Subject: Robot arm for our machine-tending cells

We build loading cells for lathes and small presses, and we buy the robot for each one. We now want our own: a floor-mounted six-axis industrial robot arm, 400 a year. It takes raw parts from a pallet beside the machine, puts them in the chuck and sets them down behind itself.

It must carry 20 kg, gripper included, at a reach of 1,722 mm from the first axis to the wrist centre. The load's centre lies up to 100 mm ahead of the tool face and 80 mm off its axis. Our cycle needs 170°/s on the three main axes, 360°/s on the next two and 600°/s at the tool. The arm must turn at least 150° each way from straight ahead, and return to a taught point within ±0.1 mm. The cells' own hoists limit it to 260 kg.

The floor plates are already in place: four M16 bolts on a 284 mm square, and two 10 mm dowels 232 mm apart, 166 mm ahead of the first axis. Grippers follow ISO 9409-1-40-4-M6. Our cabinet gives 220 V three-phase servo power and 24 V for brakes, through two rectangular connectors of size 24 B, which should plug in at the back. There is coolant splash and fine swarf all day, so we ask for IP54.

Parts and labour, without the cabinet, should stay under 8,000 dollars. The arm will be made in our own sand foundry and machine shop. We won't pay for permanent metal moulds, and final assembly has two fitters, a hoist and bench presses only.

# The design

**What the load asks of each axis**

1. The load weighs 196 N. I put the tool face 115 mm ahead of the wrist centre, so the load's centre is 215 mm ahead and 80 mm aside. J6 holds 196 × 0.08 = 16 N m. J5 and J4 hold 196 × 0.23 = 45 N m, and about 3 more for the wrist head.
2. With the arm stretched level, J2 holds 196 × 1.78 = 349 N m for the load and about 570 for the links: some 920 N m. J3 holds about 300. Both rest on estimated link masses.
3. J1 only accelerates. The stretched, loaded arm has about 155 kg m² without the motor's own rotor, so the 1,838 N m that its amplifier allows reaches 170°/s (2.97 rad/s) in 155 × 2.97 / 1,838 = 0.25 s at best.

**Reaching 1,722 mm without a balancer**

4. The shoulder stands 170 mm ahead of J1. The upper arm is 790 long, and the wrist centre lies 750 along and 135 above J3, which is 762: 1,722 in all. With the shoulder on J1, the upper arm would be 170 longer. That adds 63 kg × 9.81 × 0.17 = 105 N m, and J2 would exceed its rated 980.
5. A counterweight that cancels half of J2's load at 300 mm weighs 460 / (9.81 × 0.3) = 156 kg, which breaks the mass limit. J2 carries the arm unaided, and the price of a balancer is saved.
6. The upper arm stands on one side of shoulder and elbow. A forked arm would need a second bearing at each joint. Here the bearings inside the J2 and J3 reducers carry the arm.
7. The 135 rise puts the underside of J4's motor 105 above J3, clear of J3's motor, which reaches 50.

**Six drives from three motor sizes**

| Axis | Holds, N m | Motor at the joint, N m | Rated, N m | Motor rpm / limit |
|---|---|---|---|---|
| J1 | – | 11.5 × 140 × 0.8 = 1,288 | 980 | 3,965 / 4,500 |
| J2 | 920 | 11.5 × 121 × 0.8 = 1,113 | 980 | 3,430 / 4,500 |
| J3 | 300 | 4.9 × 101 × 0.8 = 396 | 400 | 2,860 / 5,000 |
| J4 | 48 | 1.27 × 80 × 0.7 = 71 | 63 | 4,800 / 6,000 |
| J5 | 48 | 71 | 63 | 4,800 / 6,000 |
| J6 | 16 | 1.27 × 50 × 0.7 = 44 | 25 | 5,060 / 6,000 |

8. J1 to J3 use cycloidal reducers. J1's is hollow, so its motor stands 125 mm beside the axis and drives it through 26 and 99 teeth. A motor on the axis would block the cables.
9. J4 to J6 use strain wave units and toothed belts, one to one. J4's is a hollow size 32, chosen for its output bearing: 580 N m, against about 210 from the load and forearm at rest.
10. The J5 and J6 motors sit in the wrist fork. They cost J2 3 kg × 9.81 × 1.38 = 41 N m. Motors at the elbow would save less than half of that, but need nested shafts through J4 and more bevel gears in the wrist.
11. J6 is driven through the far cheek by a cross shaft and stock mitre gears. Along J5's axis, the reducer alone locates the head. The bearing opposite floats in its bore.

**Iron below the elbow, aluminium above it**

12. Base, turret and upper arm are ductile iron. It is cheap to cast and more than twice as stiff as aluminium. At 392 mm above J2 the arm's section modulus is about 76 cm³, so even the 1,875 N m that J2 is limited to gives 25 MPa.
13. Elbow, forearm tube, fork and head are A356-T6. J2 has about 60 N m to spare. An iron forearm tube alone would weigh 3.1 kg more and take 3.1 × 9.81 × 1.17 = 36 of it.

**Stopping the turn**

14. A dog on the turret meets a post on the base at 171°, past a range of ±170°. The post is 25 mm 42CrMo4. J1's limit puts 1,838 / 0.137 = 13.4 kN on it, 61 mm above its socket: about 530 MPa, below the 750 at which quenched and tempered 42CrMo4 of this size yields. In a crash it bends and is replaced, for which the turret must come off.
15. J2 and J3 also end on polyurethane buffers.

**Cables that twist**

16. Twelve motor cables and an earth wire pass a 50 mm tube through J1. The cable allows 360° a metre. J1 gives it 170° over 0.9 m (189), J2 and J3 together 315° over 1.55 m (203), and J4 180° over 0.7 m (257).
17. Conduits with swivels carry the trunk round shoulder and elbow. Four couplings in the elbow let the forearm come off without rewiring.

**Making 400 a year**

- Large housings and covers: sand cast from patterns, since metal moulds are ruled out. This asks for 1 to 2° of draft on most drawn faces, 3 mm of stock on most machined ones, and walls of about 8 to 10 on the links.
- J1 wheel, pinion and input gears: 16MnCr5, turned, hobbed, case hardened, bores ground. The hob needs a run-out beside the teeth.
- Shafts, trunnion, bearing spacer, rings, cap, cable tubes, stop post and pegs, tool flange and pulleys: turned from bar or tube.
- J1 dog: milled from flat bar.
- Brackets, hub covers, shim, and floor, motor, connector and zero plates: laser-cut steel, one bend at most.
- J4 plate: laser cut, then bored in one set-up.
- Gaskets and cable clamps: cut from nitrile sheet.
- Battery board: a plain circuit board behind the connector plate.
- Bought: motors with brakes and absolute encoders, reducers, belts, mitre gears, bearings, seals, stop buffers, connectors, conduits and their fittings, cables, pins and screws.

**Assembly and service**

1. Bolt the cable tube to the base, and set the stop post in its socket.
2. Build J1's reducer and wheel into the turret, lower it over the tube, and bolt it from inside the base.
3. Fit J2's reducer and motor, J1's motor, then the upper arm.
4. Add the elbow with its reducer and stop pegs, then J3's motor.
5. Build the J4 drive on its plate at the bench, tension the belt, and slide it into the elbow.
6. Press the J4 pin into the output ring on the bench, so that no press force enters the reducer.
7. Build the wrist with the forearm tube, and bolt it on.
8. Feed and mate the cables, fill with grease, close the covers, and set the zero marks.

Side covers open the wrist belts. The rear elbow cover opens the couplings. Slack in the base lets the connector plate come out.

**Check against the brief**

- 20 kg at 1,722 mm: reach met. J2 needs about 920 of 980 N m. That it holds isn't shown, as the margin is thin and the link masses are estimates: the links must be weighed, and J2 tested with 20 kg.
- Speeds: met by the gearing. At 3,430 rpm, however, J2's motor gives only 3,000 W / 359 rad/s = 8.4 N m, or 809 at the joint. The motors of J4 and J5 give 400 W / 503 rad/s = 0.8 N m at 4,800 rpm, or 45 at the joint against the 48 held. Full load, full stretch and full speed together are for short moves only. Whether the cycle allows that is open: the buyer must give its moves and pauses, and a motor whose mean (rms) torque then exceeds its rating must be larger.
- Load position: met in holding torque, with 48 of 63 N m and 16 of 25. The tilting load on the J5 and J6 output bearings is to be confirmed by their supplier.
- Turn of 150° each way: met, ±170°.
- ±0.1 mm: to be tested. J1's spur pair has 0.24 mm of play at 99 mm radius, which is 0.12 mm at the tool. Taught points should be approached from one side.
- 260 kg: to be tested. The estimate is 230.
- Floor bolts, dowels, gripper face, supply and connectors: met, with four 18 mm holes on a 284 mm square, two reamed 10 mm holes 232 apart and 166 ahead of J1, four M6 on a 40 mm circle, 220 V motors, 24 V brakes and two 24 B connectors at the back.
- IP54: to be tested. Lip seals, O-rings, gaskets and flange sealant serve it. The base is shut by a floor plate on a nitrile gasket, which is bedded in flange sealant, as the foot's underside stays as cast. Its sixteen screws stand 66 mm apart; eight would leave 129, over which the 2.5 mm sheet could lift off the gasket. The plate has no drain hole, as one of 4 mm would admit the 1 mm wire that IP5X must keep out. So condensation stays in the base until the connector plate is opened.
- 8,000 dollars: not costed. Quotes, castings and hours must be added up before release. Sand castings, iron for the heavy links, no balancer, three motor sizes and stock mitre gears serve it.
- Two fitters, a hoist and bench presses: to be tested on the first arm. Pressed pins, pegs and bearings go into subassemblies at the bench.

Weak spots:

- J3's full peak could put about 620 N m on J4's bearing, over its 580, and an emergency stop could call for it. J1's and J2's would overload it too: at J1's 2,450 / 155 = 15.8 rad/s² the load would tilt this bearing sideways with 20 × 15.8 × 1.94 × 0.77 = 472 N m and the forearm with some 150, at right angles to the 210 at rest: about 660 in all. So the amplifiers limit all three axes to three quarters of their peak: 1,838, 1,875 and 772 N m at the joints. That leaves about 510. The brakes are no stronger: at most 10 N m on J1 and J2 and 6 on J3, which friction raises to 10 × 140 / 0.8 = 1,750, 10 × 121 / 0.8 = 1,513 and 6 × 101 / 0.8 = 758 at the joints. At their least, 8 and 4 N m, and without friction's help, they still hold J3 with 4 × 101 = 404 against 300. J2 has 8 × 121 = 968 against an estimated 920; if the weighed links raise that above 968, it needs a stronger brake. The brakes also stop a falling arm slowly. At full load, stretch and speed, J2's weakest brake gives 8 × 121 / 0.8 = 1,210 N m, only 290 more than the weight. From level, with about 120 kg m² round J2, 0.5 × 120 × 2.97² = 529 J of swing and 920 × sin 64° = 827 J of fall use up 1,210 N m over 1.12 rad: the arm sinks another 64°, unless the floor stops it first. So in an emergency stop the cabinet must brake with the motors, and drop the brakes at standstill. If the power fails, only the brakes act, and this fall stays open: the cabinet must store enough energy to brake with the motors then too. The buyer must also confirm that the cells are fenced. Nobody may be within the arm's reach while it runs, and this stop is to be tested with 20 kg. The reducer's supplier must still confirm the bearing for a stop of all three axes at once.
- A full-speed crash into J2's stop crushes the buffer and bends the arm's lug. A crash test with 20 kg at 170°/s and full stretch must show that this lug, and J1's post, still stop the arm; one that doesn't must be made thicker, which takes a little of that axis's turn.
- J6's pin is pressed in through its reducer's bearing, with about 4.5 kN. The supplier must confirm that load.

The crash test of the stops isn't done yet, and it holds up the release of the model that follows.

design.py (build123d, millimetres) builds the pieces and their assembly, and ends with product, the parts list, where each made piece names the folder of its shop programs. Its other words: bodies: what moves as one, the first standing still; joins: how the copies of a body hold; joints: a tree, each at 0 in the pose drawn; couples: gears, screws, belts and cables; cables: drawn only; order: each copy with the way it comes from, and how far; show: about six seconds of the product at work; stands: false if it is held, hung or bolted down; mounted: what a wall, door or bench holds; carries: the load of its use; yearly: how many are made in a year; spec: the ratings, loads, sizes and flows of such a product; drives: what moves each axis; tools: tool points with their payload. Part 1 of 4:

FILE: design.py
"""Six-axis industrial robot arm: 20 kg at 1,722 mm."""

import math
from bisect import bisect
from functools import cache
from itertools import accumulate
from typing import NamedTuple

from build123d import *


# ---------------------------------------------------------------- Axes
SHOULDER_AHEAD = 170  # J1 to J2
SHOULDER_HEIGHT = 485
UPPER_ARM = 790  # J2 to J3
ELBOW_RISE = 135  # J3 to J4
FOREARM = 750  # J3 to the wrist centre, along J4
HAND = 115  # wrist centre to the tool face
SHOULDER = Vector(-SHOULDER_AHEAD, 0, SHOULDER_HEIGHT)
ELBOW = SHOULDER + Vector(0, 0, UPPER_ARM)
WRIST = ELBOW + Vector(-FOREARM, 0, ELBOW_RISE)

# ---------------------------------------------------------------- Shop sizes
STOCK = 3  # on the machined faces of castings
DRAFT = 2  # degrees
LEAD = 0.5  # lead-in chamfer of seats, spigots and shaft ends
SLIP = 0.04  # a pilot's clearance, off the spigot
TIGHT = 0.02  # interference of pins
BEARING_FIT = 0.01  # interference of a ball bearing's inner ring; its outer ring slides in an H7 bore
MARK = 3  # width of the zero marks
PITCH = {2: 0.4, 3: 0.5, 4: 0.7, 5: 0.8, 6: 1, 8: 1.25, 10: 1.5, 12: 1.75}
CLEAR = {2: 2.4, 3: 3.4, 4: 4.5, 5: 5.5, 6: 6.6, 8: 9, 10: 11, 12: 13.5}
CAP_HEAD = {2: (3.8, 1.5), 3: (5.5, 2.5), 4: (7, 3), 5: (8.5, 4), 6: (10, 5), 8: (13, 6), 10: (16, 8), 12: (18, 10)}  # ISO 4762: head, key
DRILL_POINT = 0.3  # x d, at 118 degrees
UP = (Align.CENTER, Align.CENTER, Align.MIN)


# ---------------------------------------------------------------- Features
class Holes(NamedTuple):
    """A pattern of holes that enter a face. kind: drilled, tapped or reamed; sink: diameter and depth of a counterbore."""
    face: Plane
    at: list
    d: float
    depth: float
    kind: str = "drilled"
    blind: bool = False
    sink: tuple = ()

    @property
    def drill(self):
        return round(self.d - PITCH[self.d], 2) if self.kind == "tapped" else round(self.d - 0.2, 1) if self.kind == "reamed" else self.d

    @property
    def drill_depth(self):
        return self.depth + self.blind * {"tapped": 2 * PITCH.get(self.d, 0), "reamed": 1.5, "drilled": 0}[self.kind]

    def seats(self, lift=0):
        """Where the screw heads bear."""
        return [self.face.location * Pos(x, y, lift - (self.sink[1] if self.sink else 0)) for x, y in self.at]

    def threads(self):
        spot = lambda x, y, z: [round(v, 3) for v in self.face.from_local_coords((x, y, z))]
        return [{"male": False, "d": self.d, "pitch": PITCH[self.d], "from": spot(x, y, 0), "to": spot(x, y, -self.depth)} for x, y in self.at]


class Seat(NamedTuple):
    """A stepped bore in a face: (diameter, depth from the face), widest first."""
    face: Plane
    steps: list

    def led_in(self, k):
        """The mouth has a lead-in, and so has the second step on a ledge of 3 or more."""
        return k == 0 or k == 1 and self.steps[0][0] - self.steps[1][0] >= 6


class Mark(NamedTuple):
    """A zero mark: a groove from a to b in a face. At zero, a gauge blade enters both it and its partner on the next link."""
    face: Plane
    a: tuple
    b: tuple
    depth: float


class Round(NamedTuple):
    """A turned shape along z from start: (diameter, z where it ends) outside and inside."""
    start: float
    outside: list
    inside: list = []
    edge: float = LEAD
    plain: float = 0  # a bore that stays as drilled or drawn

    @property
    def end(self):
        return self.outside[-1][1]

    def side(self, way):
        """The outer (1) or inner (-1) contour as (r, z), with its exposed corners chamfered."""
        steps, points, low = self.outside if way > 0 else self.inside, [], self.start
        for k, (d, high) in enumerate(steps):
            rise = [way * (d - steps[i][0]) / 2 if 0 <= i < len(steps) else d for i in (k - 1, k + 1)]
            a, b = (self.edge if h > self.edge and d != self.plain else 0 for h in rise)
            points += [(d / 2 - way * a, low)] * bool(a) + [(d / 2, low + a), (d / 2, high - b)] + [(d / 2 - way * b, high)] * bool(b)
            low = high
        return points or [(0, self.start), (0, self.end)]


def facing(way, x=0, y=0, z=0):
    """The plane through a point that looks along an axis; on upright faces its y points up."""
    out = [(1 if way[0] == "+" else -1) * (way[1] == a) for a in "XYZ"]
    return Plane((x, y, z), x_dir=(1, 0, 0) if out[2] else (-out[1], out[0], 0), z_dir=out)


def polar(r, angle):
    return r * math.cos(math.radians(angle)), r * math.sin(math.radians(angle))


def ring(circle, count, first=0):
    return [polar(circle / 2, first + 360 * k / count) for k in range(count)]


def four(x, y, middle=(0, 0)):
    return [(middle[0] + i * x, middle[1] + j * y) for i, j in ((1, 1), (-1, 1), (-1, -1), (1, -1))]


def oblong(x0, x1, y0, y1, r=0):
    return [(x0, y0, r), (x1, y0, r), (x1, y1, r), (x0, y1, r)]


def both_sides(corners):
    """Completes corners on the +y side with their images across the x axis."""
    return [*corners, *[(x, -y, *r) for x, y, *r in corners[::-1]]]


def tapped(face, at, size, depth, blind=True):
    return Holes(face, at, size, depth, "tapped", blind)


def passing(face, at, size, depth, sink=()):
    return Holes(face, at, CLEAR[size], depth, sink=sink)


def outline(corners, plane=Plane.XY):
    """A sketch through corners (x, y) or (x, y, radius)."""
    turning = sum(a[0] * b[1] - b[0] * a[1] for a, b in zip(corners, [*corners[1:], corners[0]]))
    with BuildSketch(plane, mode=Mode.PRIVATE) as sketch:
        Polygon(*[c[:2] for c in corners[::1 if turning > 0 else -1]], align=None)
        for x, y, r in (c for c in corners if len(c) > 2 and c[2]):
            fillet(sketch.vertices().sort_by_distance((x, y, 0))[0], r)
    return sketch.sketch


def revolved(profile, plane=Plane.XY, mode=Mode.ADD):
    """Revolves corners (r, z) about the plane's normal."""
    revolve(outline(profile, Plane(plane.origin, plane.x_dir, -plane.y_dir)), Axis(plane.origin, plane.z_dir), mode=mode)


def turned(shape, plane=Plane.XY):
    revolved(shape.side(1) + shape.side(-1)[::-1], plane)


def rod(plane, d, low, high, mode=Mode.ADD):
    with Locations(plane.offset(low)):
        Cylinder(d / 2, high - low, align=UP, mode=mode)


def blend(builder, r, where=lambda edge: True):
    """Rounds the corners that the last feature made with the body."""
    fillet([e for e in builder.edges(Select.NEW) if where(e)], r)


def faced(face, d, height=2 * STOCK):
    """Takes the stock off a round face."""
    rod(face, d, 0, height, Mode.SUBTRACT)


def spigot(face, d, height, outside):
    """Faces an end and cuts a shoulder round it."""
    revolved([(0, 0), (d / 2 - LEAD, 0), (d / 2, -LEAD), (d / 2, -height), (outside / 2, -height), (outside / 2, 2 * STOCK), (0, 2 * STOCK)], face, Mode.SUBTRACT)


def bored(seat):
    profile, top = [(0, 0)], 0
    for k, (d, depth) in enumerate(seat.steps):
        profile += ([(d / 2 + LEAD, -top), (d / 2, -top - LEAD)] if seat.led_in(k) else [(d / 2, -top)]) + [(d / 2, -depth)]
        top = depth
    revolved(profile + [(0, -top)], seat.face, Mode.SUBTRACT)


def drilled(*patterns):
    for h in patterns:
        profile = [(0, 0), (h.sink[0] / 2, 0), (h.sink[0] / 2, -h.sink[1]), (h.d / 2, -h.sink[1])] if h.sink else [(0, 0), (h.d / 2, 0)]
        profile += [(h.d / 2, -h.depth)]
        if h.drill_depth > h.depth:
            profile += [(h.drill / 2, -h.depth), (h.drill / 2, -h.drill_depth)]
        with BuildPart(mode=Mode.PRIVATE) as hole:
            revolved(profile + [(0, -h.drill_depth - h.blind * DRILL_POINT * h.drill)])
        with Locations(*[h.face.location * Pos(x, y) for x, y in h.at]):
            add(hole.part, mode=Mode.SUBTRACT)


def marked(mark):
    with BuildSketch(mark.face.offset(-mark.depth), mode=Mode.PRIVATE) as groove:
        SlotCenterPoint((Vector(mark.a) + Vector(mark.b)) / 2, mark.b, MARK)
    extrude(groove.sketch, mark.depth + STOCK, dir=mark.face.z_dir, mode=Mode.SUBTRACT)


def full_section(z, half, y0, y1, mid, fullness):
    """A link's section at height z: 2 x half wide at y = mid, from where both halves lean in by the draft. fullness: 2 an ellipse, 6 nearly square."""
    edges, turns = [], [k * math.pi / 400 for k in range(401)]
    for high, power in zip((y0 - mid, y1 - mid), fullness):
        lean = math.tan(math.radians(DRAFT)) * abs(high)
        rise = [math.sin(t) ** (2 / power) if 0 < k < 400 else 0 for k, t in enumerate(turns)]
        fine = [Vector((half - lean * r) * math.copysign(abs(math.cos(t)) ** (2 / power), math.cos(t)), mid + high * r, z) for t, r in zip(turns, rise)]
        run = [0, *accumulate((b - a).length for a, b in zip(fine, fine[1:]))]
        spots = [(bisect(run, s := run[-1] * k / 16) - 1, s) for k in range(1, 16)]
        points = [fine[0], *(fine[i] + (fine[i + 1] - fine[i]) * ((s - run[i]) / (run[i + 1] - run[i])) for i, s in spots), fine[-1]]
        ways = [Vector(-lean, way * high, 0).normalized() * (run[-1] / 16) for way in (1, -1)]
        edges.append(Edge.make_spline(points, ways, parameters=list(range(17)), scale=False))
    return Face(Wire(edges))


# ---------------------------------------------------------------- Servo motors: origin on the flange, the shaft points to -z, the sockets to -y
class Motor(NamedTuple):
    frame: float
    length: float  # without the encoder cap
    cap: float
    flange: float
    pilot: tuple  # diameter, height
    circle: float
    screw: int
    shaft: tuple  # diameter, end of its collar, tip
    key: tuple  # width, length (DIN 6885 A)
    end_screw: int

    @property
    def bolts(self):
        return ring(self.circle, 4, 45)

    @property
    def end_thread(self):
        return tapped(facing("-Z", z=-self.shaft[2]), [(0, 0)], self.end_screw, 3 * self.end_screw)

    @property
    def sockets(self):
        """Power with brake, and encoder."""
        return facing("-Y", y=-self.frame / 2 - 12, z=self.length - 0.46 * self.frame), facing("-Y", y=-self.frame / 2, z=self.length + self.cap - 17)


LARGE = Motor(130, 210, 40, 12, (110, 5), 145, 8, (22, 8, 32), (6, 20), 6)
MEDIUM = Motor(100, 185, 40, 10, (95, 5), 115, 6, (19, 8, 32), (6, 20), 6)
SMALL = Motor(60, 100, 19, 7, (50, 3), 70, 5, (14, 3.5, 25), (5, 16), 4)
SMALL_SOCKET, SMALL_PLUG = (12, 12, 3), (24, 16, 6)  # one flat plug for power, brake and encoder
SMALL_PLUG_THREADS = tapped(facing("-Y", 0, -SMALL.frame / 2, 78), [(-9, 0), (9, 0)], 2, 4)
SMALL_PLUG_HOLES = passing(Plane.XY.offset(SMALL_PLUG[2]), SMALL_PLUG_THREADS.at, 2, SMALL_PLUG[2], (4.2, 3))
SOCKETS, SOCKET_LENGTH = (24, 22), 12  # the threads of power and encoder differ, so that their plugs can't be swapped
PLUG = (30, 22, 24)  # diameter, length, reach of the outlet
KEY_DEPTH = {5: (3, 2.3), 6: (3.5, 2.8)}  # DIN 6885: in the shaft, in the hub
KEY_FROM = 2  # from the shaft's collar
CORD, GROOVE = 2, (1.5, 2.7)  # O-rings and their grooves


def ring_groove(d, z):
    revolved(oblong(d / 2 - GROOVE[0], d / 2 + 1, z - GROOVE[1] / 2, z + GROOVE[1] / 2), mode=Mode.SUBTRACT)


def cord_circle(pilot):
    return pilot - 2 * GROOVE[0] + CORD


def face_groove(face, pilot):
    r = cord_circle(pilot) / 2
    revolved(oblong(r - GROOVE[1] / 2, r + GROOVE[1] / 2, -GROOVE[0], 0), face, Mode.SUBTRACT)


def key_place(d, key):
    """The floor of the keyseat in a shaft that starts at z = 0."""
    return Plane((d / 2 - KEY_DEPTH[key[0]][0], 0, KEY_FROM + key[1] / 2), x_dir=(0, 0, 1), z_dir=(1, 0, 0))


def keyseat(start, d, key):
    with BuildSketch(Plane(start * key_place(d, key).location), mode=Mode.PRIVATE) as slot:
        SlotOverall(key[1], key[0])
    extrude(slot.sketch, key[0], mode=Mode.SUBTRACT)


def shaft_start(m):
    return facing("-Z", z=-m.shaft[1]).location


def make_motor_housing(m):
    half, inner = m.frame / 2, m.bolts[0][0] - 0.085 * m.frame - (m is SMALL)
    with BuildPart() as housing:
        with BuildSketch():
            Rectangle(m.frame, m.frame)
            with Locations(*four(inner + half / 2, inner + half / 2)):  # channels for the flange screws
                RectangleRounded(half, half, 0.085 * m.frame, mode=Mode.SUBTRACT)
            if m is not SMALL:
                with PolarLocations(half, 4), Locations(*[(0, way * share * inner) for way in (1, -1) for share in (0.58, 0.72, 0.86)]):  # cooling ribs
                    Rectangle(5, 0.07 * inner, mode=Mode.SUBTRACT)
        extrude(amount=m.length - 8)
        extrude(outline(oblong(-half, half, -half, half, 0.11 * m.frame)), m.flange)
        rod(Plane.XY, m.frame - 1, m.length - 8, m.length)
        turned(Round(-m.pilot[1], [(m.pilot[0] - SLIP, 1)]))
        drilled(passing(Plane.XY.offset(m.flange), m.bolts, m.screw, m.flange))
        if m is SMALL:
            turned(Round(m.length - 1, [(m.frame - 4, m.length + m.cap)], edge=1))
            with Locations(SMALL_PLUG_THREADS.face):
                Box(*SMALL_SOCKET, align=UP)
            drilled(SMALL_PLUG_THREADS)
        else:
            ring_groove(m.pilot[0], -m.pilot[1] / 2)
            turned(Round(m.length - 2, [(86, m.length + 12), (62, m.length + m.cap)], edge=1.5))
            with Locations((0, 0, m.length)), PolarLocations(half - 6 - 4 * (m is LARGE), 3, start_angle=90):  # screws of the end shield
                Cylinder(0.035 * m.frame, 2.5, align=UP)
            with Locations((0, 0, m.length + 6)), PolarLocations(38, 4, start_angle=45):  # screws of the encoder cap
                Cylinder(5.5, 6, align=UP, mode=Mode.SUBTRACT)
                Cylinder(3.5, 4, align=UP)
            for socket, d, depth in zip(m.sockets, SOCKETS, (14, half - 20)):
                extrude(outline(oblong(-17, 17, -16.5, 16.5, 3), socket), -depth)
                rod(socket, d, 0, SOCKET_LENGTH)
            with Locations((18, -33, m.length + 14)), GridLocations(1, 5, 1, 3):  # ribs beside the encoder's socket
                Box(6, 2, m.cap - 17, align=UP)
            if m is LARGE:  # lid of the brake's terminals, and the hole for a lifting eye
                extrude(outline(oblong(-18, 18, 21, 47, 4), m.sockets[0].offset(-13)), 11, taper=12)
                rod(facing("-Y", z=m.length - 27).rotated((0, 0, -45)), 8, 0.4 * m.frame, half + 5, Mode.SUBTRACT)
        rod(Plane.XY, 0.76 * m.frame, m.flange + 4, m.length - 12, Mode.SUBTRACT)
        rod(Plane.XY, 48, m.length, m.length + m.cap - 3, Mode.SUBTRACT)
        rod(Plane.XY, m.shaft[0] + 6.2, -m.pilot[1], m.length, Mode.SUBTRACT)
        for low, high in motor_bearing_spans(m):
            rod(Plane.XY, 2.2 * m.shaft[0] + 6, low, high, Mode.SUBTRACT)
    return housing.part


def motor_bearing_spans(m):
    return (2, m.flange + 4), (m.length - 12, m.length - 3)


def make_motor_bearings(m):
    with BuildPart() as bearings:
        for low, high in motor_bearing_spans(m):
            turned(Round(low, [(2.2 * m.shaft[0] + 6, high)], [(m.shaft[0] + 6.06, high)]))
    return bearings.part


def make_motor_stator(m):
    low, high, wire = m.flange + 6, 0.62 * m.length, 0.09 * m.frame
    with BuildPart() as stator:
        turned(Round(low, [(0.7 * m.frame, low + wire), (0.76 * m.frame, high - wire), (0.7 * m.frame, high)], [(0.46 * m.frame + 1, high)], 1))
    return stator.part


def make_motor_brake(m):
    with BuildPart() as brake:
        turned(Round(0.66 * m.length, [(0.62 * m.frame, 0.73 * m.length), (0.72 * m.frame, m.length - 12)], [(m.shaft[0] + 8, m.length - 12)]))
    return brake.part


def make_motor_encoder(m):
    with BuildPart() as encoder:
        turned(Round(m.length, [(44, m.length + 0.7 * m.cap)]))
        rod(Plane.XY, 8.2, m.length, m.length + 9, Mode.SUBTRACT)
    return encoder.part


def make_motor_rotor(m):
    d, collar, tip = m.shaft
    with BuildPart() as rotor:
        turned(Round(-tip, [(d - 0.02, -collar), (d + 6, m.flange + 6 + 0.09 * m.frame), (0.46 * m.frame, 0.62 * m.length - 0.09 * m.frame), (d + 6, m.length - 1), (8, m.length + 8)]))
        keyseat(shaft_start(m), d, m.key)
        drilled(m.end_thread)
    return rotor.part


def make_motor_plug(socket):
    with BuildPart() as plug:
        turned(Round(0, [(PLUG[0], SOCKET_LENGTH), (PLUG[0] - 3, PLUG[1])], edge=1))
        rod(facing("+X", z=PLUG[1] - 7), 12, 0, PLUG[2])
        rod(Plane.XY, socket, 0, SOCKET_LENGTH, Mode.SUBTRACT)
    return plug.part


def make_flat_plug():
    with BuildPart() as plug:
        Box(*SMALL_PLUG, align=UP)
        fillet(plug.edges().filter_by(Axis.Z), 1)
        Box(*SMALL_SOCKET, align=UP, mode=Mode.SUBTRACT)
        drilled(SMALL_PLUG_HOLES)
    return plug.part


# ---------------------------------------------------------------- Gear teeth
PRESSURE_ANGLE, BACKLASH = 20, 0.06  # backlash x module, off each gear


def flank(module, teeth):
    """Radius and half angle of an involute tooth, from root to tip."""
    pitch, involute = module * teeth / 2, lambda a: math.tan(a) - a
    base, root, tip = pitch * math.cos(math.radians(PRESSURE_ANGLE)), pitch - 1.25 * module, pitch + module
    half = lambda r: math.degrees((math.pi / 2 - BACKLASH) / teeth + involute(math.radians(PRESSURE_ANGLE)) - involute(math.acos(min(base / r, 1))))
    radii = [root] * (root < base) + [max(base, root), pitch, tip]
    return [(r, half(r)) for r in radii]


def hobbed(module, teeth, low, high):
    """Cuts the tooth gaps into a blank; a tooth stands on +x."""
    side = [polar(r, 180 / teeth - a) for r, a in flank(module, teeth)]
    other = [(x, -y) for x, y in side]
    with BuildSketch(mode=Mode.PRIVATE) as gap:
        with BuildLine():
            ThreePointArc(*side[-3:])
            ThreePointArc(*other[-3:])
            Polyline(*side[-3::-1], *other[:-2])
            Polyline(side[-1], (side[-1][0] + module, side[-1][1]), (side[-1][0] + module, other[-1][1]), other[-1])
        make_face()
    with BuildSketch(Plane.XY.offset(low), mode=Mode.PRIVATE) as gaps:
        with PolarLocations(0, teeth, start_angle=180 / teeth):
            add(gap.sketch)
    extrude(gaps.sketch, high - low, dir=(0, 0, 1), mode=Mode.SUBTRACT)


def keyway(d, width, low, high):
    extrude(outline(oblong(0, d / 2 + KEY_DEPTH[width][1], -width / 2, width / 2), Plane.XY.offset(low)), high - low, mode=Mode.SUBTRACT)


# ---------------------------------------------------------------- J1 hollow cycloidal reducer: heights from the floor
BAND, BAND_UNDER, BAND_TOP = 240, 215, 265  # the bright band is the reducer's case
J1_PILOT, J1_PILOT_TOP, J1_RING_GROOVE = 205, 292, 288
J1_CARRIER, J1_CARRIER_UNDER = 190, 208
J1_CASE_HOLES = passing(facing("-Z", z=BAND_UNDER), ring(222, 16, 11.25), 8, BAND_TOP - BAND_UNDER, (14, 9))
J1_CARRIER_THREADS = tapped(facing("-Z", z=J1_CARRIER_UNDER), ring(150, 12, 15), 10, 20)
J1_WHEEL_SEAT, J1_WHEEL_BORE = 329, 70
J1_WHEEL_THREADS = tapped(facing("+Z", z=J1_WHEEL_SEAT), ring(94, 6), 6, 12, blind=False)


def make_j1_case():
    with BuildPart() as case:
        turned(Round(BAND_UNDER, [(BAND, BAND_TOP), (J1_PILOT - SLIP, J1_PILOT_TOP)], [(J1_CARRIER + 0.1, 225), (J1_CARRIER + 8.1, 255.2), (J1_CARRIER + 0.1, J1_PILOT_TOP)]))
        ring_groove(J1_PILOT, J1_RING_GROOVE)
        drilled(J1_CASE_HOLES)
    return case.part


def make_j1_carrier():
    with BuildPart() as carrier:
        turned(Round(J1_CARRIER_UNDER, [(J1_CARRIER - SLIP, 225.1), (J1_CARRIER + 8, 255.1), (J1_CARRIER - SLIP, 296)], [(66, 270), (84.06, 296)]))
        drilled(J1_CARRIER_THREADS)
    return carrier.part


def make_j1_centre_gear():
    with BuildPart() as gear:
        turned(Round(270.1, [(84, J1_WHEEL_SEAT - J1_WHEEL_THREADS.depth), (110, J1_WHEEL_SEAT), (J1_WHEEL_BORE + BEARING_FIT, 357)], [(63, 357)]))
        drilled(J1_WHEEL_THREADS)
    return gear.part


# ---------------------------------------------------------------- J2 and J3 cycloidal reducers: origin on the case's seat, z toward the arm
class Cycloid(NamedTuple):
    flange: tuple  # diameter, thickness
    pilot: tuple  # diameter, length
    case_bolts: tuple  # circle, size
    output: tuple  # diameter, z of its face
    output_bolts: tuple
    crank_teeth: int
    seat: float  # y of the case's seat
    motor: Motor
    motor_face: float  # y
    seal: tuple  # on the input gear: shaft, bore, width

    @property
    def case_at(self):
        return ring(self.case_bolts[0], 16, 11.25)

    @property
    def output_threads(self):
        return tapped(Plane.XY.offset(self.output[1]), ring(self.output_bolts[0], 12, 15), self.output_bolts[1], 2 * self.output_bolts[1])

    @property
    def cranks(self):
        return [Rot(0, 0, a) * Pos(INPUT_MODULE * (INPUT_TEETH + self.crank_teeth) / 2, 0) * Rot(0, 0, 180 + 180 / self.crank_teeth) for a in (0, 120, 240)]

    @property
    def ratio(self):
        return 1 + CYCLOID_PINS * self.crank_teeth / INPUT_TEETH


INPUT_MODULE, INPUT_TEETH, CYCLOID_PINS, CRANK = 1, 18, 40, 20
J2 = Cycloid((189, 20), (160, 24), (175, 8), (140, 38), (112, 10), 54, 58, LARGE, -30, (40, 62, 7))
J3 = Cycloid((159, 15), (135, 14), (147, 6), (118, 30), (94, 8), 45, 38, MEDIUM, -40, (35, 52, 7))


def make_cycloid_case(c):
    nose = c.flange[1] + c.case_bolts[1]
    with BuildPart() as case:
        turned(Round(-c.pilot[1], [(c.pilot[0] - SLIP, 0), c.flange, (c.pilot[0], nose)], [(c.output[0] - 15.9, 4 - c.pilot[1]), (c.output[0] + 0.06, 0), (c.output[0] + 10.1, c.flange[1]), (c.output[0] + 0.06, nose)]))
        ring_groove(c.pilot[0], -c.pilot[1] / 2)
        drilled(passing(Plane.XY.offset(c.flange[1]), c.case_at, c.case_bolts[1], c.flange[1]))
    return case.part


def make_cycloid_carrier(c):
    with BuildPart() as carrier:
        turned(Round(-c.pilot[1], [(c.output[0] - 16, 4.1 - c.pilot[1]), (c.output[0] - SLIP, 0.1), (c.output[0] + 10, c.flange[1] - 0.1), (c.output[0] - SLIP, c.output[1])]))
        rod(Plane.XY, 26, -c.pilot[1], 0, Mode.SUBTRACT)
        for crank in c.cranks:
            rod(Plane(crank), CRANK + 0.06, -c.pilot[1], 8.1, Mode.SUBTRACT)
            rod(Plane(crank), CRANK + 6.2, -8.1, 0.1, Mode.SUBTRACT)
        drilled(c.output_threads)
    return carrier.part


def make_cycloid_crank(c):
    low, high = -c.pilot[1] - 10, -c.pilot[1] - 1.5
    with BuildPart() as crank:
        turned(Round(low, [(INPUT_MODULE * (c.crank_teeth + 2), high), (CRANK, -8), (CRANK + 6, 0), (CRANK, 8)], edge=0))
        hobbed(INPUT_MODULE, c.crank_teeth, low, high)
    return crank.part


# ---------------------------------------------------------------- Strain wave units: origin on the flange's seat, z toward the output
class Wave(NamedTuple):
    case: Round
    case_holes: Holes
    output: tuple  # diameter, z of its face
    output_threads: Holes
    shaft: Round
    input_threads: Holes = None
    dowel: Holes = None


# J4 is a hollow unit 32, for its output bearing, which carries the whole forearm. J5 is a short unit 25, and J6 a unit 20 with a wider flange and output; their sizes are those of their class
PULLEY_SHAFT, PULLEY_KEY = (14, 13.5), (5, 10)  # diameter, length
J4_PIN, J6_PIN = (5, 12), (4, 8)  # they clock the outputs
J4_PIN_HEAD = (4.98, 5, 1.5)
COLLAR = (142, 39)  # the bright collar is the case of the J4 unit, at the stock diameter of its size
J4 = Wave(Round(-3, [(100 - SLIP, 0), COLLAR], [(45.06, 14), (115.06, COLLAR[1])]), passing(Plane.XY.offset(COLLAR[1]), ring(130, 8, -22.5), 6, COLLAR[1]),
          (115, 54), tapped(Plane.XY.offset(54), ring(100, 16, 11.25), 5, 10),
          Round(-9.5, [(52 - SLIP, -3.4), (45, 53)], [(36, 53)]), tapped(facing("-Z", z=-9.5), ring(44, 6), 3, 5.5, blind=False),
          Holes(Plane.XY.offset(54), [(36, 0)], J4_PIN[0], 6))
J5_FLANGE, J5_FLATS, J5_BODY, J5_RING_GROOVE = (102, 6), 95, 86, 4
J6_PILOT, J6_RING_GROOVE = 74, -6
J5 = Wave(Round(-J5_FLANGE[1], [(J5_FLANGE[0], 0), (J5_BODY - SLIP, 28)], [(20.06, 16), (68.06, 28)]),
          passing(facing("-Z", z=-J5_FLANGE[1]), [polar(47, side + a) for side in (0, 180) for a in range(-60, 61, 24)], 3, J5_FLANGE[1], (6, 3)),
          (68, 32), tapped(Plane.XY.offset(32), ring(40, 8), 5, 9.5),
          Round(-6.5 - PULLEY_SHAFT[1], [(PULLEY_SHAFT[0] - 0.02, -6.5), (20, 24)]))
J6 = Wave(Round(-25.5, [(J6_PILOT - SLIP, 0), (99, 8), (82, 18)], [(26.06, 10), (78.06, 18)]), passing(Plane.XY.offset(8), ring(91, 12, 15), 3, 8),
          (78, 22), tapped(Plane.XY.offset(22), ring(70, 16), 3, 7),
          Round(-31.5, [(34 - SLIP, -25.9), (26, 21)], [(21, 21)]), tapped(facing("-Z", z=-31.5), ring(27.5, 6), 3, 5, blind=False),
          Holes(Plane.XY.offset(22), [(28, 0)], J6_PIN[0] - TIGHT, 5))
J5_INPUT_END = tapped(facing("-Z", z=J5.shaft.start), [(0, 0)], 4, 12)
J6_CASE_MARK = Mark(J6.case_holes.face, (-52, 0), (-43, 0), J6.case_holes.depth)


def make_wave_case(w):
    with BuildPart() as case:
        turned(w.case)
        drilled(w.case_holes)
        if w is J5:
            Box(2 * J5_FLATS, J5_FLATS, J5_FLATS, mode=Mode.INTERSECT)
            ring_groove(J5_BODY, J5_RING_GROOVE)
        if w is J6:
            marked(J6_CASE_MARK)
            ring_groove(J6_PILOT, J6_RING_GROOVE)
    return case.part


def make_wave_output(w):
    bore, floor = w.case.inside[0]
    with BuildPart() as output:
        turned(Round(floor + 0.1, [(w.output[0] - SLIP, w.output[1])], [(bore + 0.5, w.output[1])], 0.3))
        drilled(w.output_threads)
        if w.dowel:
            drilled(w.dowel)
    return output.part


def make_wave_input(w):
    with BuildPart() as shaft:
        turned(w.shaft)
        drilled(w.input_threads or J5_INPUT_END)
        if not w.input_threads:
            keyseat(facing("-Z", z=w.shaft.outside[0][1]).location, PULLEY_SHAFT[0], PULLEY_KEY)
    return shaft.part


# ---------------------------------------------------------------- Belts, mitre gears, bearings, seals and fasteners
BELT_PITCH, BELT_WIDTH, BELT_LAND, BELT_BACK = 5, 9, 0.57, 1.2  # HTD 5M
BELT_TOOTH, BELT_TOOTH_IN = 3, 1.1  # diameter, and its centre inside the pitch line
WRIST_TEETH, J4_TEETH = 20, 36
J4_CENTRES, J5_CENTRES, J6_CENTRES = 65, 132.5, 195
MITRE_MODULE, MITRE_TEETH, MITRE_TOE = 1.5, 20, 0.68
MITRE_BORE, MITRE_HUB, MITRE_BACK, MITRE_PIN_AT = 10, 22, 28, 23.5
MITRE_PIN = (3, 20)
BEARING_6814, BEARING_6002 = (70, 90, 10), (15, 32, 9)
J1_SEAL, J5_SEAL = (60, 80, 8), (70, 78, 5)
END_WASHER, EARTH_WASHER, SLOT_WASHER = (4.3, 18, 1.2), (5.3, 10, 0.6), (4.3, 9, 0.8)
PLUG_RING, INPUT_RING = (8.2, 12, 1), (6.2, 10, 1)  # copper sealing rings, DIN 7603 A
LUG = (1, 18, 3.2)  # earth lug: thickness, reach and height of its barrel
GASKET, GASKET_FITTED = 1, 0.85
SHEET, BEND = 2.5, 2.5  # hub covers and brackets; inside radius of a bend
SHIM = 0.5  # of the mitre gears; it is chosen at assembly, to set their backlash
CROSS_SHIM = (15.05, 21, SHIM)  # DIN 988
WAVE_WASHER = (26.5, 31.5, 0.3, 1.5)  # bore, outside, thickness, fitted height
CONDUIT, CONDUIT_SEAT = (34.5, 29), 10  # corrugated conduit NW 29: outside, bore; height of its end in a fitting
GLAND_THREAD, GLAND_HOLE, GLAND_FLATS, GLAND_NUT = (40, 1.5), 40.5, 46, 5  # M40 x 1.5, EN 60423
GLAND = Round(-16, [(GLAND_THREAD[0], 0), (44, 24)], [(30, -10), (28, CONDUIT_SEAT), (CONDUIT[0], 24)])
SWIVEL_BODY = Round(-10, [(GLAND_THREAD[0], 0), (44, 8)], [(28, 2), (38.1, 5.1), (34.1, 8)])
SWIVEL_SLEEVE = Round(2.1, [(38, 5), (34, 8.2), GLAND.outside[-1]], GLAND.inside[1:])
COUPLING_THREAD, COUPLING_HOLE, COUPLING_FLATS, COUPLING_NUT = (16, 1), 16.5, 19, 3
COUPLING_SOCKET = Round(-20 - SHEET, [(18, -SHEET), (COUPLING_THREAD[0], 12)])
COUPLING_PLUG = Round(4, [(18, 32)])  # it passes the J4 cable tube and the J3 lead hole


def pitch_radius(teeth):
    return teeth * BELT_PITCH / (2 * math.pi)


def make_belt(teeth, centres):
    """Round two like pulleys, at the origin and on +x."""
    r, half = pitch_radius(teeth), centres + teeth * BELT_PITCH / 2

    def tooth(s):
        x, y = (s % half - centres, r - BELT_TOOTH_IN) if s % half < centres else polar(r - BELT_TOOTH_IN, 90 - math.degrees((s % half - centres) / r))
        return (centres + x, y) if s < half else (-x, -y)

    with BuildPart() as belt:
        with BuildSketch():
            with Locations((centres / 2, 0)):
                SlotCenterToCenter(centres, 2 * (r + BELT_BACK))
                SlotCenterToCenter(centres, 2 * (r - BELT_LAND), mode=Mode.SUBTRACT)
            with Locations(*[tooth(k * BELT_PITCH) for k in range(round(2 * half / BELT_PITCH))]):
                Circle(BELT_TOOTH / 2)
        extrude(amount=BELT_WIDTH / 2, both=True)
    return belt.part


def make_mitre_gear():
    """Origin at the apex of the pitch cone."""
    r = MITRE_MODULE * MITRE_TEETH / 2
    cone, sunk = r * math.sqrt(2), 1.25 * MITRE_MODULE / math.sqrt(2)
    side = [(x - cone, y) for x, y in (polar(*p) for p in flank(MITRE_MODULE, MITRE_TEETH * math.sqrt(2)))]
    side[0] = (side[0][0] - 0.6, side[0][1])
    with BuildPart() as tooth:
        for share in (0.995, MITRE_TOE + 0.005):
            with BuildSketch(Plane((r * share, 0, r * share), x_dir=(1, 0, -1), z_dir=(1, 0, 1))):
                with BuildLine():
                    left, right = ([(x * share, way * y * share) for x, y in side] for way in (1, -1))
                    ThreePointArc(*left[1:])
                    ThreePointArc(*right[1:])
                    Polyline(left[1], left[0], right[0], right[1])
                    Line(left[-1], right[-1])
                make_face()
        loft(ruled=True)
    toe = ((r - sunk) * MITRE_TOE, (r + sunk) * MITRE_TOE)
    with BuildPart() as gear:
        revolved([(MITRE_BORE / 2, toe[1] + 1), (toe[0] - 1, toe[1] + 1), toe, (r - sunk, r + sunk), (MITRE_HUB / 2, 2 * r - MITRE_HUB / 2), (MITRE_HUB / 2, MITRE_BACK), (MITRE_BORE / 2, MITRE_BACK)])
        with PolarLocations(0, MITRE_TEETH):
            add(tooth.part)
        drilled(Holes(facing("+X", MITRE_HUB / 2, 0, MITRE_PIN_AT), [(0, 0)], MITRE_PIN[0], MITRE_HUB))
    return gear.part


def make_bearing_ring(size, outer):
    bore, outside, width = size
    split, balls = (bore + share * (outside - bore) for share in (0.38, 0.72))
    with BuildPart() as race:
        if outer:
            turned(Round(0, [(outside, width)], [(split + 0.06, 0.3 * width - 0.03), (balls + 0.06, 0.7 * width + 0.03), (split + 0.06, width)], 0.3))
        else:
            turned(Round(0, [(split, 0.3 * width), (balls, 0.7 * width), (split, width)], [(bore, width)], 0.3))
    return race.part


def make_lip_seal(size):
    r, room, w = size[0] / 2, (size[1] + 0.2 - size[0]) / 2, size[2]
    case = [(0.93, 0), (1, 0.1), (1, 0.9), (0.93, 1), (0.76, 1), (0.72, 0.95), (0.72, 0.28)]
    lip = [(0.3, 0.28), (0.25, 0.42), (0.36, 0.6), (0.36, 0.88), (0.23, 0.95), (0, 0.72), (0.2, 0.28), (0.22, 0)]
    with BuildPart() as seal:
        revolved([(r + a * room, b * w) for a, b in case] + [(r + a * w, b * w) for a, b in lip])
    return seal.part


def make_o_ring(pilot):
    with BuildPart() as o_ring:
        Torus(cord_circle(pilot) / 2, CORD / 2)
    return o_ring.part


def make_wave_washer():
    """Its crests stand 0.2 into the ring that it presses."""
    bore, outside, thickness, height = WAVE_WASHER
    waves = [(share * outside / 2, (height + 0.2 - thickness) * (k % 2 == 0)) for k, share in enumerate((-1.02, -0.65, 0, 0.65, 1.02))]
    with BuildPart() as washer:
        turned(Round(0, [(outside, 2 * height)], [(bore, 2 * height)], 0))
        extrude(outline(waves + [(x, z + thickness) for x, z in waves[::-1]], Plane.XZ), outside, both=True, mode=Mode.INTERSECT)
    return washer.part


def make_locknut(bore, flats, height):
    with BuildPart() as nut:
        with BuildSketch():
            RegularPolygon(flats / 2, 6, major_radius=False)
            Circle(bore / 2, mode=Mode.SUBTRACT)
        extrude(amount=height)
    return nut.part


def make_fitting(shape):
    with BuildPart() as fitting:
        turned(shape)
        add(make_locknut(GLAND_THREAD[0], GLAND_FLATS, SWIVEL_BODY.end))
    return fitting.part


def make_round(shape):
    with BuildPart() as piece:
        turned(shape)
    return piece.part


def make_coupling_plug():
    with BuildPart() as plug:
        turned(COUPLING_PLUG)
        rod(Plane.XY, COUPLING_THREAD[0], 0, COUPLING_SOCKET.end, Mode.SUBTRACT)
    return plug.part


def conduit_path(corners, radius):
    with BuildLine(mode=Mode.PRIVATE) as path:
        FilletPolyline(*corners, radius=radius)
    return path.wire()


def make_conduit(path):
    with BuildPart() as conduit:
        with BuildSketch(Plane(path @ 0, z_dir=path % 0)):
            Circle(CONDUIT[0] / 2)
            Circle(CONDUIT[1] / 2, mode=Mode.SUBTRACT)
        sweep(path=path)
    return conduit.part


def make_cap_screw(size, length):
    head, key = CAP_HEAD[size]
    with BuildPart() as screw:
        revolved([(0, -length), (0.4 * size, -length), (size / 2, 0.1 * size - length), (size / 2, 0), (head / 2, 0), (head / 2, 0.9 * size), (head / 2 - 0.1 * size, size), (0, size)])
        with BuildSketch(Plane.XY.offset(size)):
            RegularPolygon(key / 2, 6, major_radius=False)
        extrude(amount=-0.55 * size, mode=Mode.SUBTRACT)
    return screw.part


def make_washer(bore, outside, thickness):
    with BuildPart() as washer:
        turned(Round(0, [(outside, thickness)], [(bore, thickness)], 0))
    return washer.part


def make_pin(d, length):
    with BuildPart() as pin:
        turned(Round(0, [(d, length)], edge=0.1 * d))
    return pin.part


def make_diamond_pin(d, length, head, proud, land):
    """Its head bears on two lands along y, and is free along x."""
    relief = [(0.38 * d, 0), *both_sides([(land / 2, math.sqrt(head**2 - land**2) / 2), (d, d)])]
    with BuildPart() as pin:
        turned(Round(0, [(head, proud), (d, length)], edge=0.1 * d))
        with BuildSketch():
            add(outline(relief))
            mirror(about=Plane.YZ)
        extrude(amount=proud, mode=Mode.SUBTRACT)
    return pin.part


def make_key(key):
    with BuildPart() as bar:
        with BuildSketch():
            SlotOverall(key[1], key[0])
        extrude(amount=key[0])
    return bar.part


def make_standoff(size, length, stud):
    with BuildPart() as standoff:
        with BuildSketch():
            RegularPolygon(CAP_HEAD[size][0] / 2, 6, major_radius=False)
        extrude(amount=length)
        rod(Plane.XY, size, -stud, 0)
        rod(Plane.XY, size, length - 2 * size, length, Mode.SUBTRACT)
    return standoff.part


# ---------------------------------------------------------------- Base: origin on the floor, on J1
FOOT, FOOT_CORNER, FOOT_UNDER, FOOT_TOP, FOOT_PAD = 360, 42, 7, 20, 78
BELL = [(16, 178, 171), (58, 173, 166), (100, 163, 157), (141, 149, 145), (182, 132, 130)]  # z, radius on the axes, radius toward the floor bolts
BELL_CREASE = 9  # degrees to each side of the axes
BELL_WALL = 10
NECK, BASE_TOP, DECK_UNDER = 238, 214, 184
BOX_HALF, BOX_END, BOX_TOP = 115, 220, (170, 166)  # its top falls toward the rear; it runs down to the underside of the foot plate
BOX_MOUTH = oblong(-98, 98, 26, 150, 12)
STOP_PAD, STOP_PAD_TOP = oblong(112, 164, -26, 26, 8), 188
RIB, RIB_UNDER, RIB_BEARINGS, RIB_SCREW = oblong(131, 170, -9, 9, 4), 50, (75, -75), 140  # two ribs in the bell, for the harness clip and the earth lug


def bell_section(z, wide, narrow):
    with BuildSketch(Plane.XY.offset(z), mode=Mode.PRIVATE) as section:
        with BuildLine():
            for a in range(0, 360, 90):
                ThreePointArc(polar(wide, a - BELL_CREASE), polar(wide + 0.5, a), polar(wide, a + BELL_CREASE))
                ThreePointArc(polar(wide, a + BELL_CREASE), polar(narrow, a + 45), polar(wide, a + 90 - BELL_CREASE))
        make_face()
    return section.sketch


@cache
def base_skin():
    half = FOOT / 2
    with BuildPart() as skin:
        loft([bell_section(*row) for row in BELL])
        fillet(skin.edges().group_by(Axis.Z)[-1], 8)
        rod(Plane.XY, 1.5 * FOOT, FOOT_UNDER, FOOT_TOP)
        blend(skin, 6)
        extrude(outline(oblong(-half, half, -half, half, FOOT_CORNER), Plane.XY.offset(FOOT_UNDER)), 200, taper=DRAFT, mode=Mode.INTERSECT)
        box = lambda top: [(-BOX_HALF - 3, FOOT_UNDER), (BOX_HALF + 3, FOOT_UNDER), (BOX_HALF - 1, top, 14), (1 - BOX_HALF, top, 14)]
        loft([outline(box(top), facing("+X", x)) for x, top in zip((50, BOX_END + STOCK), BOX_TOP)])
        blend(skin, 8, lambda e: e.center().Z > FOOT_TOP + 1)
        pad = [(half - FOOT_PAD, half - FOOT_PAD / 3), (half - FOOT_PAD / 3, half - FOOT_PAD), (half, half - FOOT_PAD), (half, half, FOOT_CORNER), (half - FOOT_PAD, half)]
        for a in range(0, 360, 90):
            extrude(outline(pad, Plane.XY.offset(FOOT_UNDER).rotated((180, 0, a))), FOOT_UNDER + STOCK, taper=DRAFT)
        revolved([(0, 176), (NECK / 2 + 1, 176), (NECK / 2, BASE_TOP + STOCK), (0, BASE_TOP + STOCK)])
        extrude(outline(STOP_PAD, Plane.XY.offset(BOX_TOP[1])), STOP_PAD_TOP - BOX_TOP[1], taper=DRAFT)
    return skin.part


FLOOR_HOLES = Holes(facing("+Z", z=FOOT_TOP), four(142, 142), 18, FOOT_TOP, sink=(36, 1.5))
FOOT_DATUM = facing("-X", 1 - FOOT / 2, 0, FOOT_UNDER)  # the edge that the robot is lined up by
FLOOR_DOWELS = Holes(facing("+Z", z=FOOT_TOP), [(-166, 116), (-166, -116)], 10, FOOT_TOP, "reamed")
LIFTING_THREADS = tapped(FLOOR_HOLES.face, four(112, 163), 12, FOOT_TOP, blind=False)._replace(sink=(30, 1.5))  # for four eyes M12, DIN 580
BASE_SEAT = Seat(facing("+Z", z=BASE_TOP), [(J1_CARRIER, BASE_TOP - J1_CARRIER_UNDER), (92, 18), (60, BASE_TOP - DECK_UNDER + 3)])
DECK_HOLES = passing(facing("-Z", z=DECK_UNDER - 3), J1_CARRIER_THREADS.at, 10, J1_CARRIER_UNDER - DECK_UNDER + 3, (20, 3))
CABLE_TUBE_THREADS = tapped(BASE_SEAT.face.offset(-BASE_SEAT.steps[1][1]), ring(76, 4, 45), 4, 8)
TUBE_O_RING, CARRIER_O_RING = 67, 110  # they keep the grease of J1 from the screw holes and the cable room
BASE_GROOVES = [(CABLE_TUBE_THREADS.face, TUBE_O_RING), (facing("+Z", z=J1_CARRIER_UNDER), CARRIER_O_RING)]
STOP_SEAT = Seat(facing("+Z", 137, 0, STOP_PAD_TOP), [(25, 32)])
STOP_SCREW = (6, 16)  # ISO 4026
STOP_THREAD = tapped(facing("+X", STOP_SEAT.face.origin.X + (STOP_SEAT.steps[0][0] - SLIP) / 2 + STOP_SCREW[1], 0, 176), [(0, 0)], STOP_SCREW[0], STOP_SCREW[1] + 1, blind=False)
BASE_MARK = Mark(facing("-X", -NECK / 2, 0, BASE_TOP), (0, 3), (0, -4), 2)  # under the dog's point
CLIP_THREAD, BASE_EARTH_THREAD = (tapped(Plane(Rot(0, 0, a) * facing("-Z", RIB_SCREW, 0, RIB_UNDER - 2).location), [(0, 0)], size, 14)._replace(sink=(26, 2)) for a, size in zip(RIB_BEARINGS, (6, 5)))
BOX_FACE = facing("+X", BOX_END, 0, 88)
BOX_THREADS = tapped(BOX_FACE, four(106, 24) + four(103, 67), 5, 12)
FLOOR_PLATE_THREADS = tapped(facing("-Z", z=FOOT_UNDER), ring(336, 16, 11.25), 4, 9)
BASE_PORT = tapped(facing("-X", -NECK / 2 - 2, 0, 200), [(0, 0)], 8, 16)._replace(sink=(15, 3))
BASE_GREASE_WAY = Holes(BASE_PORT.face, [(0, 0)], BASE_PORT.drill, 78)


@cache
def base_hollow():
    with BuildPart() as hollow:
        revolved([(0, -STOCK), (BELL[0][2] - BELL_WALL, -STOCK), (BELL[0][2] - BELL_WALL + 1, FOOT_UNDER), *[(r - BELL_WALL, z, 200) for z, _, r in BELL[1:-1]], (123, 168, 25), (98, DECK_UNDER - 2, 10),
                  (27, DECK_UNDER - 2), (27, BASE_TOP + STOCK), (0, BASE_TOP + STOCK)])
        extrude(outline(BOX_MOUTH, facing("+X", BOX_END + STOCK)), -150)
        extrude(outline(STOP_PAD, Plane.XY.offset(BOX_MOUTH[2][1])), 40, mode=Mode.SUBTRACT)
        for a in RIB_BEARINGS:
            extrude(outline(RIB, Plane.XY.offset(RIB_UNDER - 2).rotated((0, 0, a))), 120, mode=Mode.SUBTRACT)
    return hollow.part


def make_base():
    with BuildPart() as base:
        add(base_skin())
        add(base_hollow(), mode=Mode.SUBTRACT)
        faced(facing("-Z"), 1.5 * FOOT)
        faced(FOOT_DATUM, FOOT)
        faced(BASE_SEAT.face, NECK + 4)
        faced(BOX_FACE, 3 * BOX_HALF)
        bored(BASE_SEAT)
        bored(STOP_SEAT)
        marked(BASE_MARK)
        for groove in BASE_GROOVES:
            face_groove(*groove)
        drilled(FLOOR_HOLES, FLOOR_DOWELS, LIFTING_THREADS, DECK_HOLES, CABLE_TUBE_THREADS, STOP_THREAD, BOX_THREADS, FLOOR_PLATE_THREADS, BASE_PORT, BASE_GREASE_WAY, CLIP_THREAD, BASE_EARTH_THREAD)
    return base.part

CABLE_TUBE = Round(-10, [(60 - SLIP, 0), (88, 6), (J1_SEAL[0], 176)], [(50, 176)], 1, 50)
CABLE_TUBE_HOLES = passing(Plane.XY.offset(6), CABLE_TUBE_THREADS.at, 4, 6)
CABLE_TUBE_MOUTH = 2  # chamfer at both ends of its bore
POWER_CABLE, ENCODER_CABLE, EARTH_WIRE = (9, 9, 8, 6, 6, 6), 5, 4
LEADS = [d for power in POWER_CABLE for d in (power, ENCODER_CABLE)] + [EARTH_WIRE]  # power and encoder of J1, of J2, and so on; the earth of the upper arm
CORE_LEAD, EARTH_LEAD = 4, 12  # the power cable of J3 lies in the middle of the bundle
RISER_RADIUS, RISER_BEARINGS = 17.5, (256, 289, 190, 223, 53, 338, 6, 34, 73, 101, 129, 157, 314)  # where the leads pass the harness clamp
TRUNK_RADIUS = 9  # on which they lie from the turret to the elbow
HARNESS_CLAMP, CLAMP_THICKNESS, CLAMP_SLIT = 52, 6, 0.4
CLIP, CLIP_REACH = (32, 2, 15), 28  # bore, band with its lining, width; from its screw to the bundle
FLOOR_PLATE = 350
STOP_BLOCK = Round(0, [(STOP_SEAT.steps[0][0] - SLIP, 84), (18, 99)], edge=1)
J1_BUFFER = (17.5, 25, 15)  # bore, outside, length


def make_j1_cable_tube():
    with BuildPart() as tube:
        turned(CABLE_TUBE)
        chamfer([e for e in tube.edges().filter_by(GeomType.CIRCLE) if math.isclose(2 * e.radius, CABLE_TUBE.plain)], CABLE_TUBE_MOUTH)
        drilled(CABLE_TUBE_HOLES)
    return tube.part


def riser_place(n, r=RISER_RADIUS):
    return r * (n != CORE_LEAD), RISER_BEARINGS[n]


def trunk_place(n):
    return TRUNK_RADIUS * (n != CORE_LEAD), 45 * (n + 2)


def make_cable_clamp(outside, holes):
    """holes: diameter, distance from the middle, and the angle at which the slit leaves."""
    with BuildPart() as clamp:
        with BuildSketch():
            Circle(outside / 2)
            for d, r, angle in holes:
                with Locations(Rot(0, 0, angle) * Pos(r, 0)):
                    Circle(d / 2, mode=Mode.SUBTRACT)
                    Rectangle(outside, CLAMP_SLIT, align=(Align.MIN, Align.CENTER), mode=Mode.SUBTRACT)
        extrude(amount=CLAMP_THICKNESS)
    return clamp.part


def make_harness_clamp():
    return make_cable_clamp(HARNESS_CLAMP, [(d, *riser_place(n)) for n, d in enumerate(LEADS)])


def make_grommet(last):
    """The insert of a conduit gland, with a hole for each lead from the core lead to the last."""
    with BuildPart() as grommet:
        with BuildSketch():
            Circle(GLAND.inside[0][0] / 2 + 0.5)
            for n in range(CORE_LEAD, last + 1):
                with Locations(polar(*trunk_place(n))):
                    Circle(LEADS[n] / 2, mode=Mode.SUBTRACT)
        extrude(amount=CLAMP_THICKNESS)
    return grommet.part


def make_harness_clip():
    """Origin on its seat; the bundle runs along y."""
    bore, band, width = CLIP
    eye = facing("-Y", -CLIP_REACH, 0, bore / 2 + band)
    with BuildPart() as clip:
        extrude(outline(oblong(-CLIP_REACH, 8, -width / 2, width / 2)), band)
        rod(eye, bore + 2 * band, -width / 2, width / 2)
        rod(eye, bore - 0.2, -width, width, Mode.SUBTRACT)
        drilled(passing(Plane.XY.offset(band), [(0, 0)], CLIP_THREAD.d, band))
    return clip.part


def make_floor_plate():
    with BuildPart() as plate:
        Cylinder(FLOOR_PLATE / 2, SHEET, align=UP)
        drilled(passing(Plane.XY.offset(SHEET), FLOOR_PLATE_THREADS.at, 4, SHEET))
    return plate.part


def make_floor_gasket():
    with BuildPart() as gasket:
        with BuildSketch():
            Circle(FLOOR_PLATE / 2)
            Circle(BELL[0][2] - BELL_WALL + 1, mode=Mode.SUBTRACT)
        extrude(amount=GASKET)
        drilled(passing(Plane.XY.offset(GASKET), FLOOR_PLATE_THREADS.at, 4, GASKET))
    return gasket.part


def make_j1_stop_block():
    return make_round(STOP_BLOCK)


# Connector plate: origin in the middle of its inner face
PLATE_OUTLINE, PLATE_THICKNESS = oblong(-113, 113, -76, 76, 12), 6
CONNECTORS_AT = [(-66, 0), (4, 0)]
CONNECTOR_CUT, CONNECTOR_HOLES, CONNECTOR_FLANGE = (35, 112), four(16, 65), (43, 140, 4)  # heavy-duty connector, size 24 B
CONNECTOR_THREADS = tapped(Plane.XY.offset(PLATE_THICKNESS), [(x + u, y + v) for x, y in CONNECTORS_AT for u, v in CONNECTOR_HOLES], 4, PLATE_THICKNESS, blind=False)
BOARD, BOARD_AT, BOARD_HOLES, BOARD_POST = (56, 84, 1.6), (62, 12), four(24, 38), 10
BOARD_THREADS = tapped(CONNECTOR_THREADS.face, [(BOARD_AT[0] + x, BOARD_AT[1] + y) for x, y in BOARD_HOLES], 3, PLATE_THICKNESS, blind=False)
BOARD_PLUG, CELLS_AT = (12, -33), [(-10, -16), (10, -16)]
HOLDER_HOLES = [(x + u, y + v) for x, y in CELLS_AT for u, v in ((-6, 2.75), (6, 49.25))]  # AA holder, Keystone 2460
EARTH_THREAD = tapped(CONNECTOR_THREADS.face, [(-31, -46)], 5, PLATE_THICKNESS, blind=False)


def connector_cuts():
    w, h = CONNECTOR_CUT
    return [oblong(x - w / 2, x + w / 2, y - h / 2, y + h / 2, 2) for x, y in CONNECTORS_AT]


def make_connector_plate():
    with BuildPart() as plate:
        extrude(outline(PLATE_OUTLINE), PLATE_THICKNESS)
        for cut in connector_cuts():
            extrude(outline(cut), PLATE_THICKNESS, mode=Mode.SUBTRACT)
        drilled(passing(CONNECTOR_THREADS.face, BOX_THREADS.at, 5, PLATE_THICKNESS), CONNECTOR_THREADS, BOARD_THREADS, EARTH_THREAD)
    return plate.part


def make_connector_gasket():
    with BuildPart() as gasket:
        extrude(outline(PLATE_OUTLINE), GASKET)
        extrude(outline([(x, y - BOX_FACE.origin.Z, r) for x, y, r in BOX_MOUTH]), GASKET, mode=Mode.SUBTRACT)
        drilled(passing(Plane.XY.offset(GASKET), BOX_THREADS.at, 5, GASKET))
    return gasket.part


def make_flange_gasket():
    with BuildPart() as gasket:
        with BuildSketch():
            RectangleRounded(*CONNECTOR_FLANGE[:2], 4)
            RectangleRounded(*CONNECTOR_CUT, 2, mode=Mode.SUBTRACT)
        extrude(amount=GASKET)
        drilled(passing(Plane.XY.offset(GASKET), CONNECTOR_HOLES, 4, GASKET))
    return gasket.part


def make_connector(male):
    w, h, t = CONNECTOR_FLANGE
    with BuildPart() as connector:
        extrude(outline(oblong(-w / 2, w / 2, -h / 2, h / 2, 4)), t)
        extrude(outline(oblong(-w / 2, w / 2, -60, 60, 5)), 29)
        extrude(outline(oblong(-17, 17, -55, 55, 3)), -22)  # the insert's crimp contacts
        extrude(outline(oblong(-17, 17, -55, 55, 3), Plane.XY.offset(29)), -12, mode=Mode.SUBTRACT)
        if male:
            with Locations((0, 0, 17)), GridLocations(7, 8.5, 4, 12):
                Cylinder(1.25, 9, align=UP)
        else:
            extrude(outline(oblong(-15, 15, -52, 52, 3), Plane.XY.offset(17)), 11)
            with Locations((0, 0, 20)), GridLocations(6.5, 6, 4, 16):
                Cylinder(0.8, 8, align=UP, mode=Mode.SUBTRACT)
        for end in (1, -1):  # two locking levers
            arm = [(end * y, z, r) for y, z, r in ((30, 14, 3), (46, 14, 4), (56, 34, 10), (42, 54, 12), (18, 56, 2), (18, 46, 2), (34, 42, 6))]
            for x in (w / 2, -w / 2 - 3):
                extrude(outline(arm, facing("+X", x)), 3)
            rod(facing("+X", 0, end * 46, 42), 7, -w / 2, w / 2)
        drilled(passing(Plane.XY.offset(t), CONNECTOR_HOLES, 4, t))
    return connector.part


def make_battery_board():
    with BuildPart() as board:
        with BuildSketch():
            Rectangle(*BOARD[:2])
            with Locations(*BOARD_HOLES):
                Circle(1.6, mode=Mode.SUBTRACT)
            with Locations(*HOLDER_HOLES):
                Circle(1.3, mode=Mode.SUBTRACT)
        extrude(amount=BOARD[2])
    return board.part


def make_earth_lug():
    with BuildPart() as lug:
        with BuildSketch():
            Circle(5)
            Rectangle(5, 12, align=(Align.CENTER, Align.MIN))
            Circle(2.65, mode=Mode.SUBTRACT)
        extrude(amount=LUG[0])
        rod(facing("+Y", z=LUG[2]), 6, 9, LUG[1])
    return lug.part


# ---------------------------------------------------------------- Turret: origin on J1, heights from the floor
DRUM, DRUM_UNDER, DRUM_TOP = 266, 283, 354
DRUM_SPIGOT, DRUM_BOSS = (238, 275), 104  # diameter, z of its face
PAD_UNDER, PAD_TOP, PAD_HALF = 318, 368, 65
SUMP_UNDER, SUMP_HALF = 299, 40
J1_MOTOR_BEARING = -82.5  # degrees from +x
J1_MODULE, J1_PINION_TEETH, J1_WHEEL_TEETH = 2, 26, 99
J1_MOTOR_AT = polar(J1_MODULE * (J1_PINION_TEETH + J1_WHEEL_TEETH) / 2, J1_MOTOR_BEARING)
BOWL_RIM, BOWL_BACK = -100, 80
BOWL = [(BOWL_RIM, 103), (-68, 113), (-34, 120), (0, 122), (30, 120), (58, 115), (BOWL_BACK + STOCK, 103)]  # y, radius
CHUTE = 29  # degrees at which the bowl's underside falls to the drum
TRANSPORT_BOSS = facing("+Z", -112, 0, 600)
ZERO_BOSS, ZERO_BOSS_END = oblong(-9, 9, 110, 126, 2), 54  # on the bowl, under the zero plate of J2
TURRET_MARK = Mark(facing("+Z", SHOULDER.X, ZERO_BOSS_END / 2, SHOULDER.Z + 123), (0, 30), (0, 15), 2)
J2_RANGE, J2_OVERRUN = (-80, 155), (1.5, 3)  # backward, the arm must stop short of the harness bracket
J2_STOPS = [(way, facing("+Y", *SHOULDER).rotated((0, -end - way * past, 0))) for way, end, past in zip((-1, 1), J2_RANGE, J2_OVERRUN)]  # how the arm stands when its lug meets a buffer
BOWL_LUG_FLANK, BOWL_LUG_END = 27, 79  # the flank lies parallel to that of the arm's lug
BOWL_LUG = [(BOWL_LUG_FLANK, 96), (60, 82), (55, 137, 4), (BOWL_LUG_FLANK, 149, 4)]
J2_BUFFER_STUD, J2_BUFFER_AT = 6, (132, 66.5)  # a buffer's thread; its distance from J2, and along the flank
J2_BUFFER = Round(-12, [(J2_BUFFER_STUD, 0), (25, 10)])
J2_BUFFER_THREADS = [tapped(Plane(stop.location * Pos(way * BOWL_LUG_FLANK, 0) * Rot(0, way * DRAFT, 0) * Pos(0, *J2_BUFFER_AT) * Rot(0, -way * 90, 0)), [(0, 0)], J2_BUFFER_STUD, 14)
                     for way, stop in J2_STOPS]


def bowl_section(y, r, reach=215):
    """Round about J2, and running on down into the drum."""
    keel, fall = polar(r, 270 - CHUTE), polar(reach - 3.6 * (r - 103), -CHUTE)
    toe, heel = (keel[0] + fall[0], keel[1] + fall[1]), polar(r, -42)
    with BuildSketch(facing("-Y", SHOULDER.X, y, SHOULDER.Z), mode=Mode.PRIVATE) as section:
        with BuildLine():
            ThreePointArc(heel, (0, r), keel)
            Polyline(keel, toe, (toe[0] + 40, toe[1] + 25), (heel[0] + 6, DRUM_TOP - SHOULDER.Z - 10), heel)
        make_face()
    return section.sketch
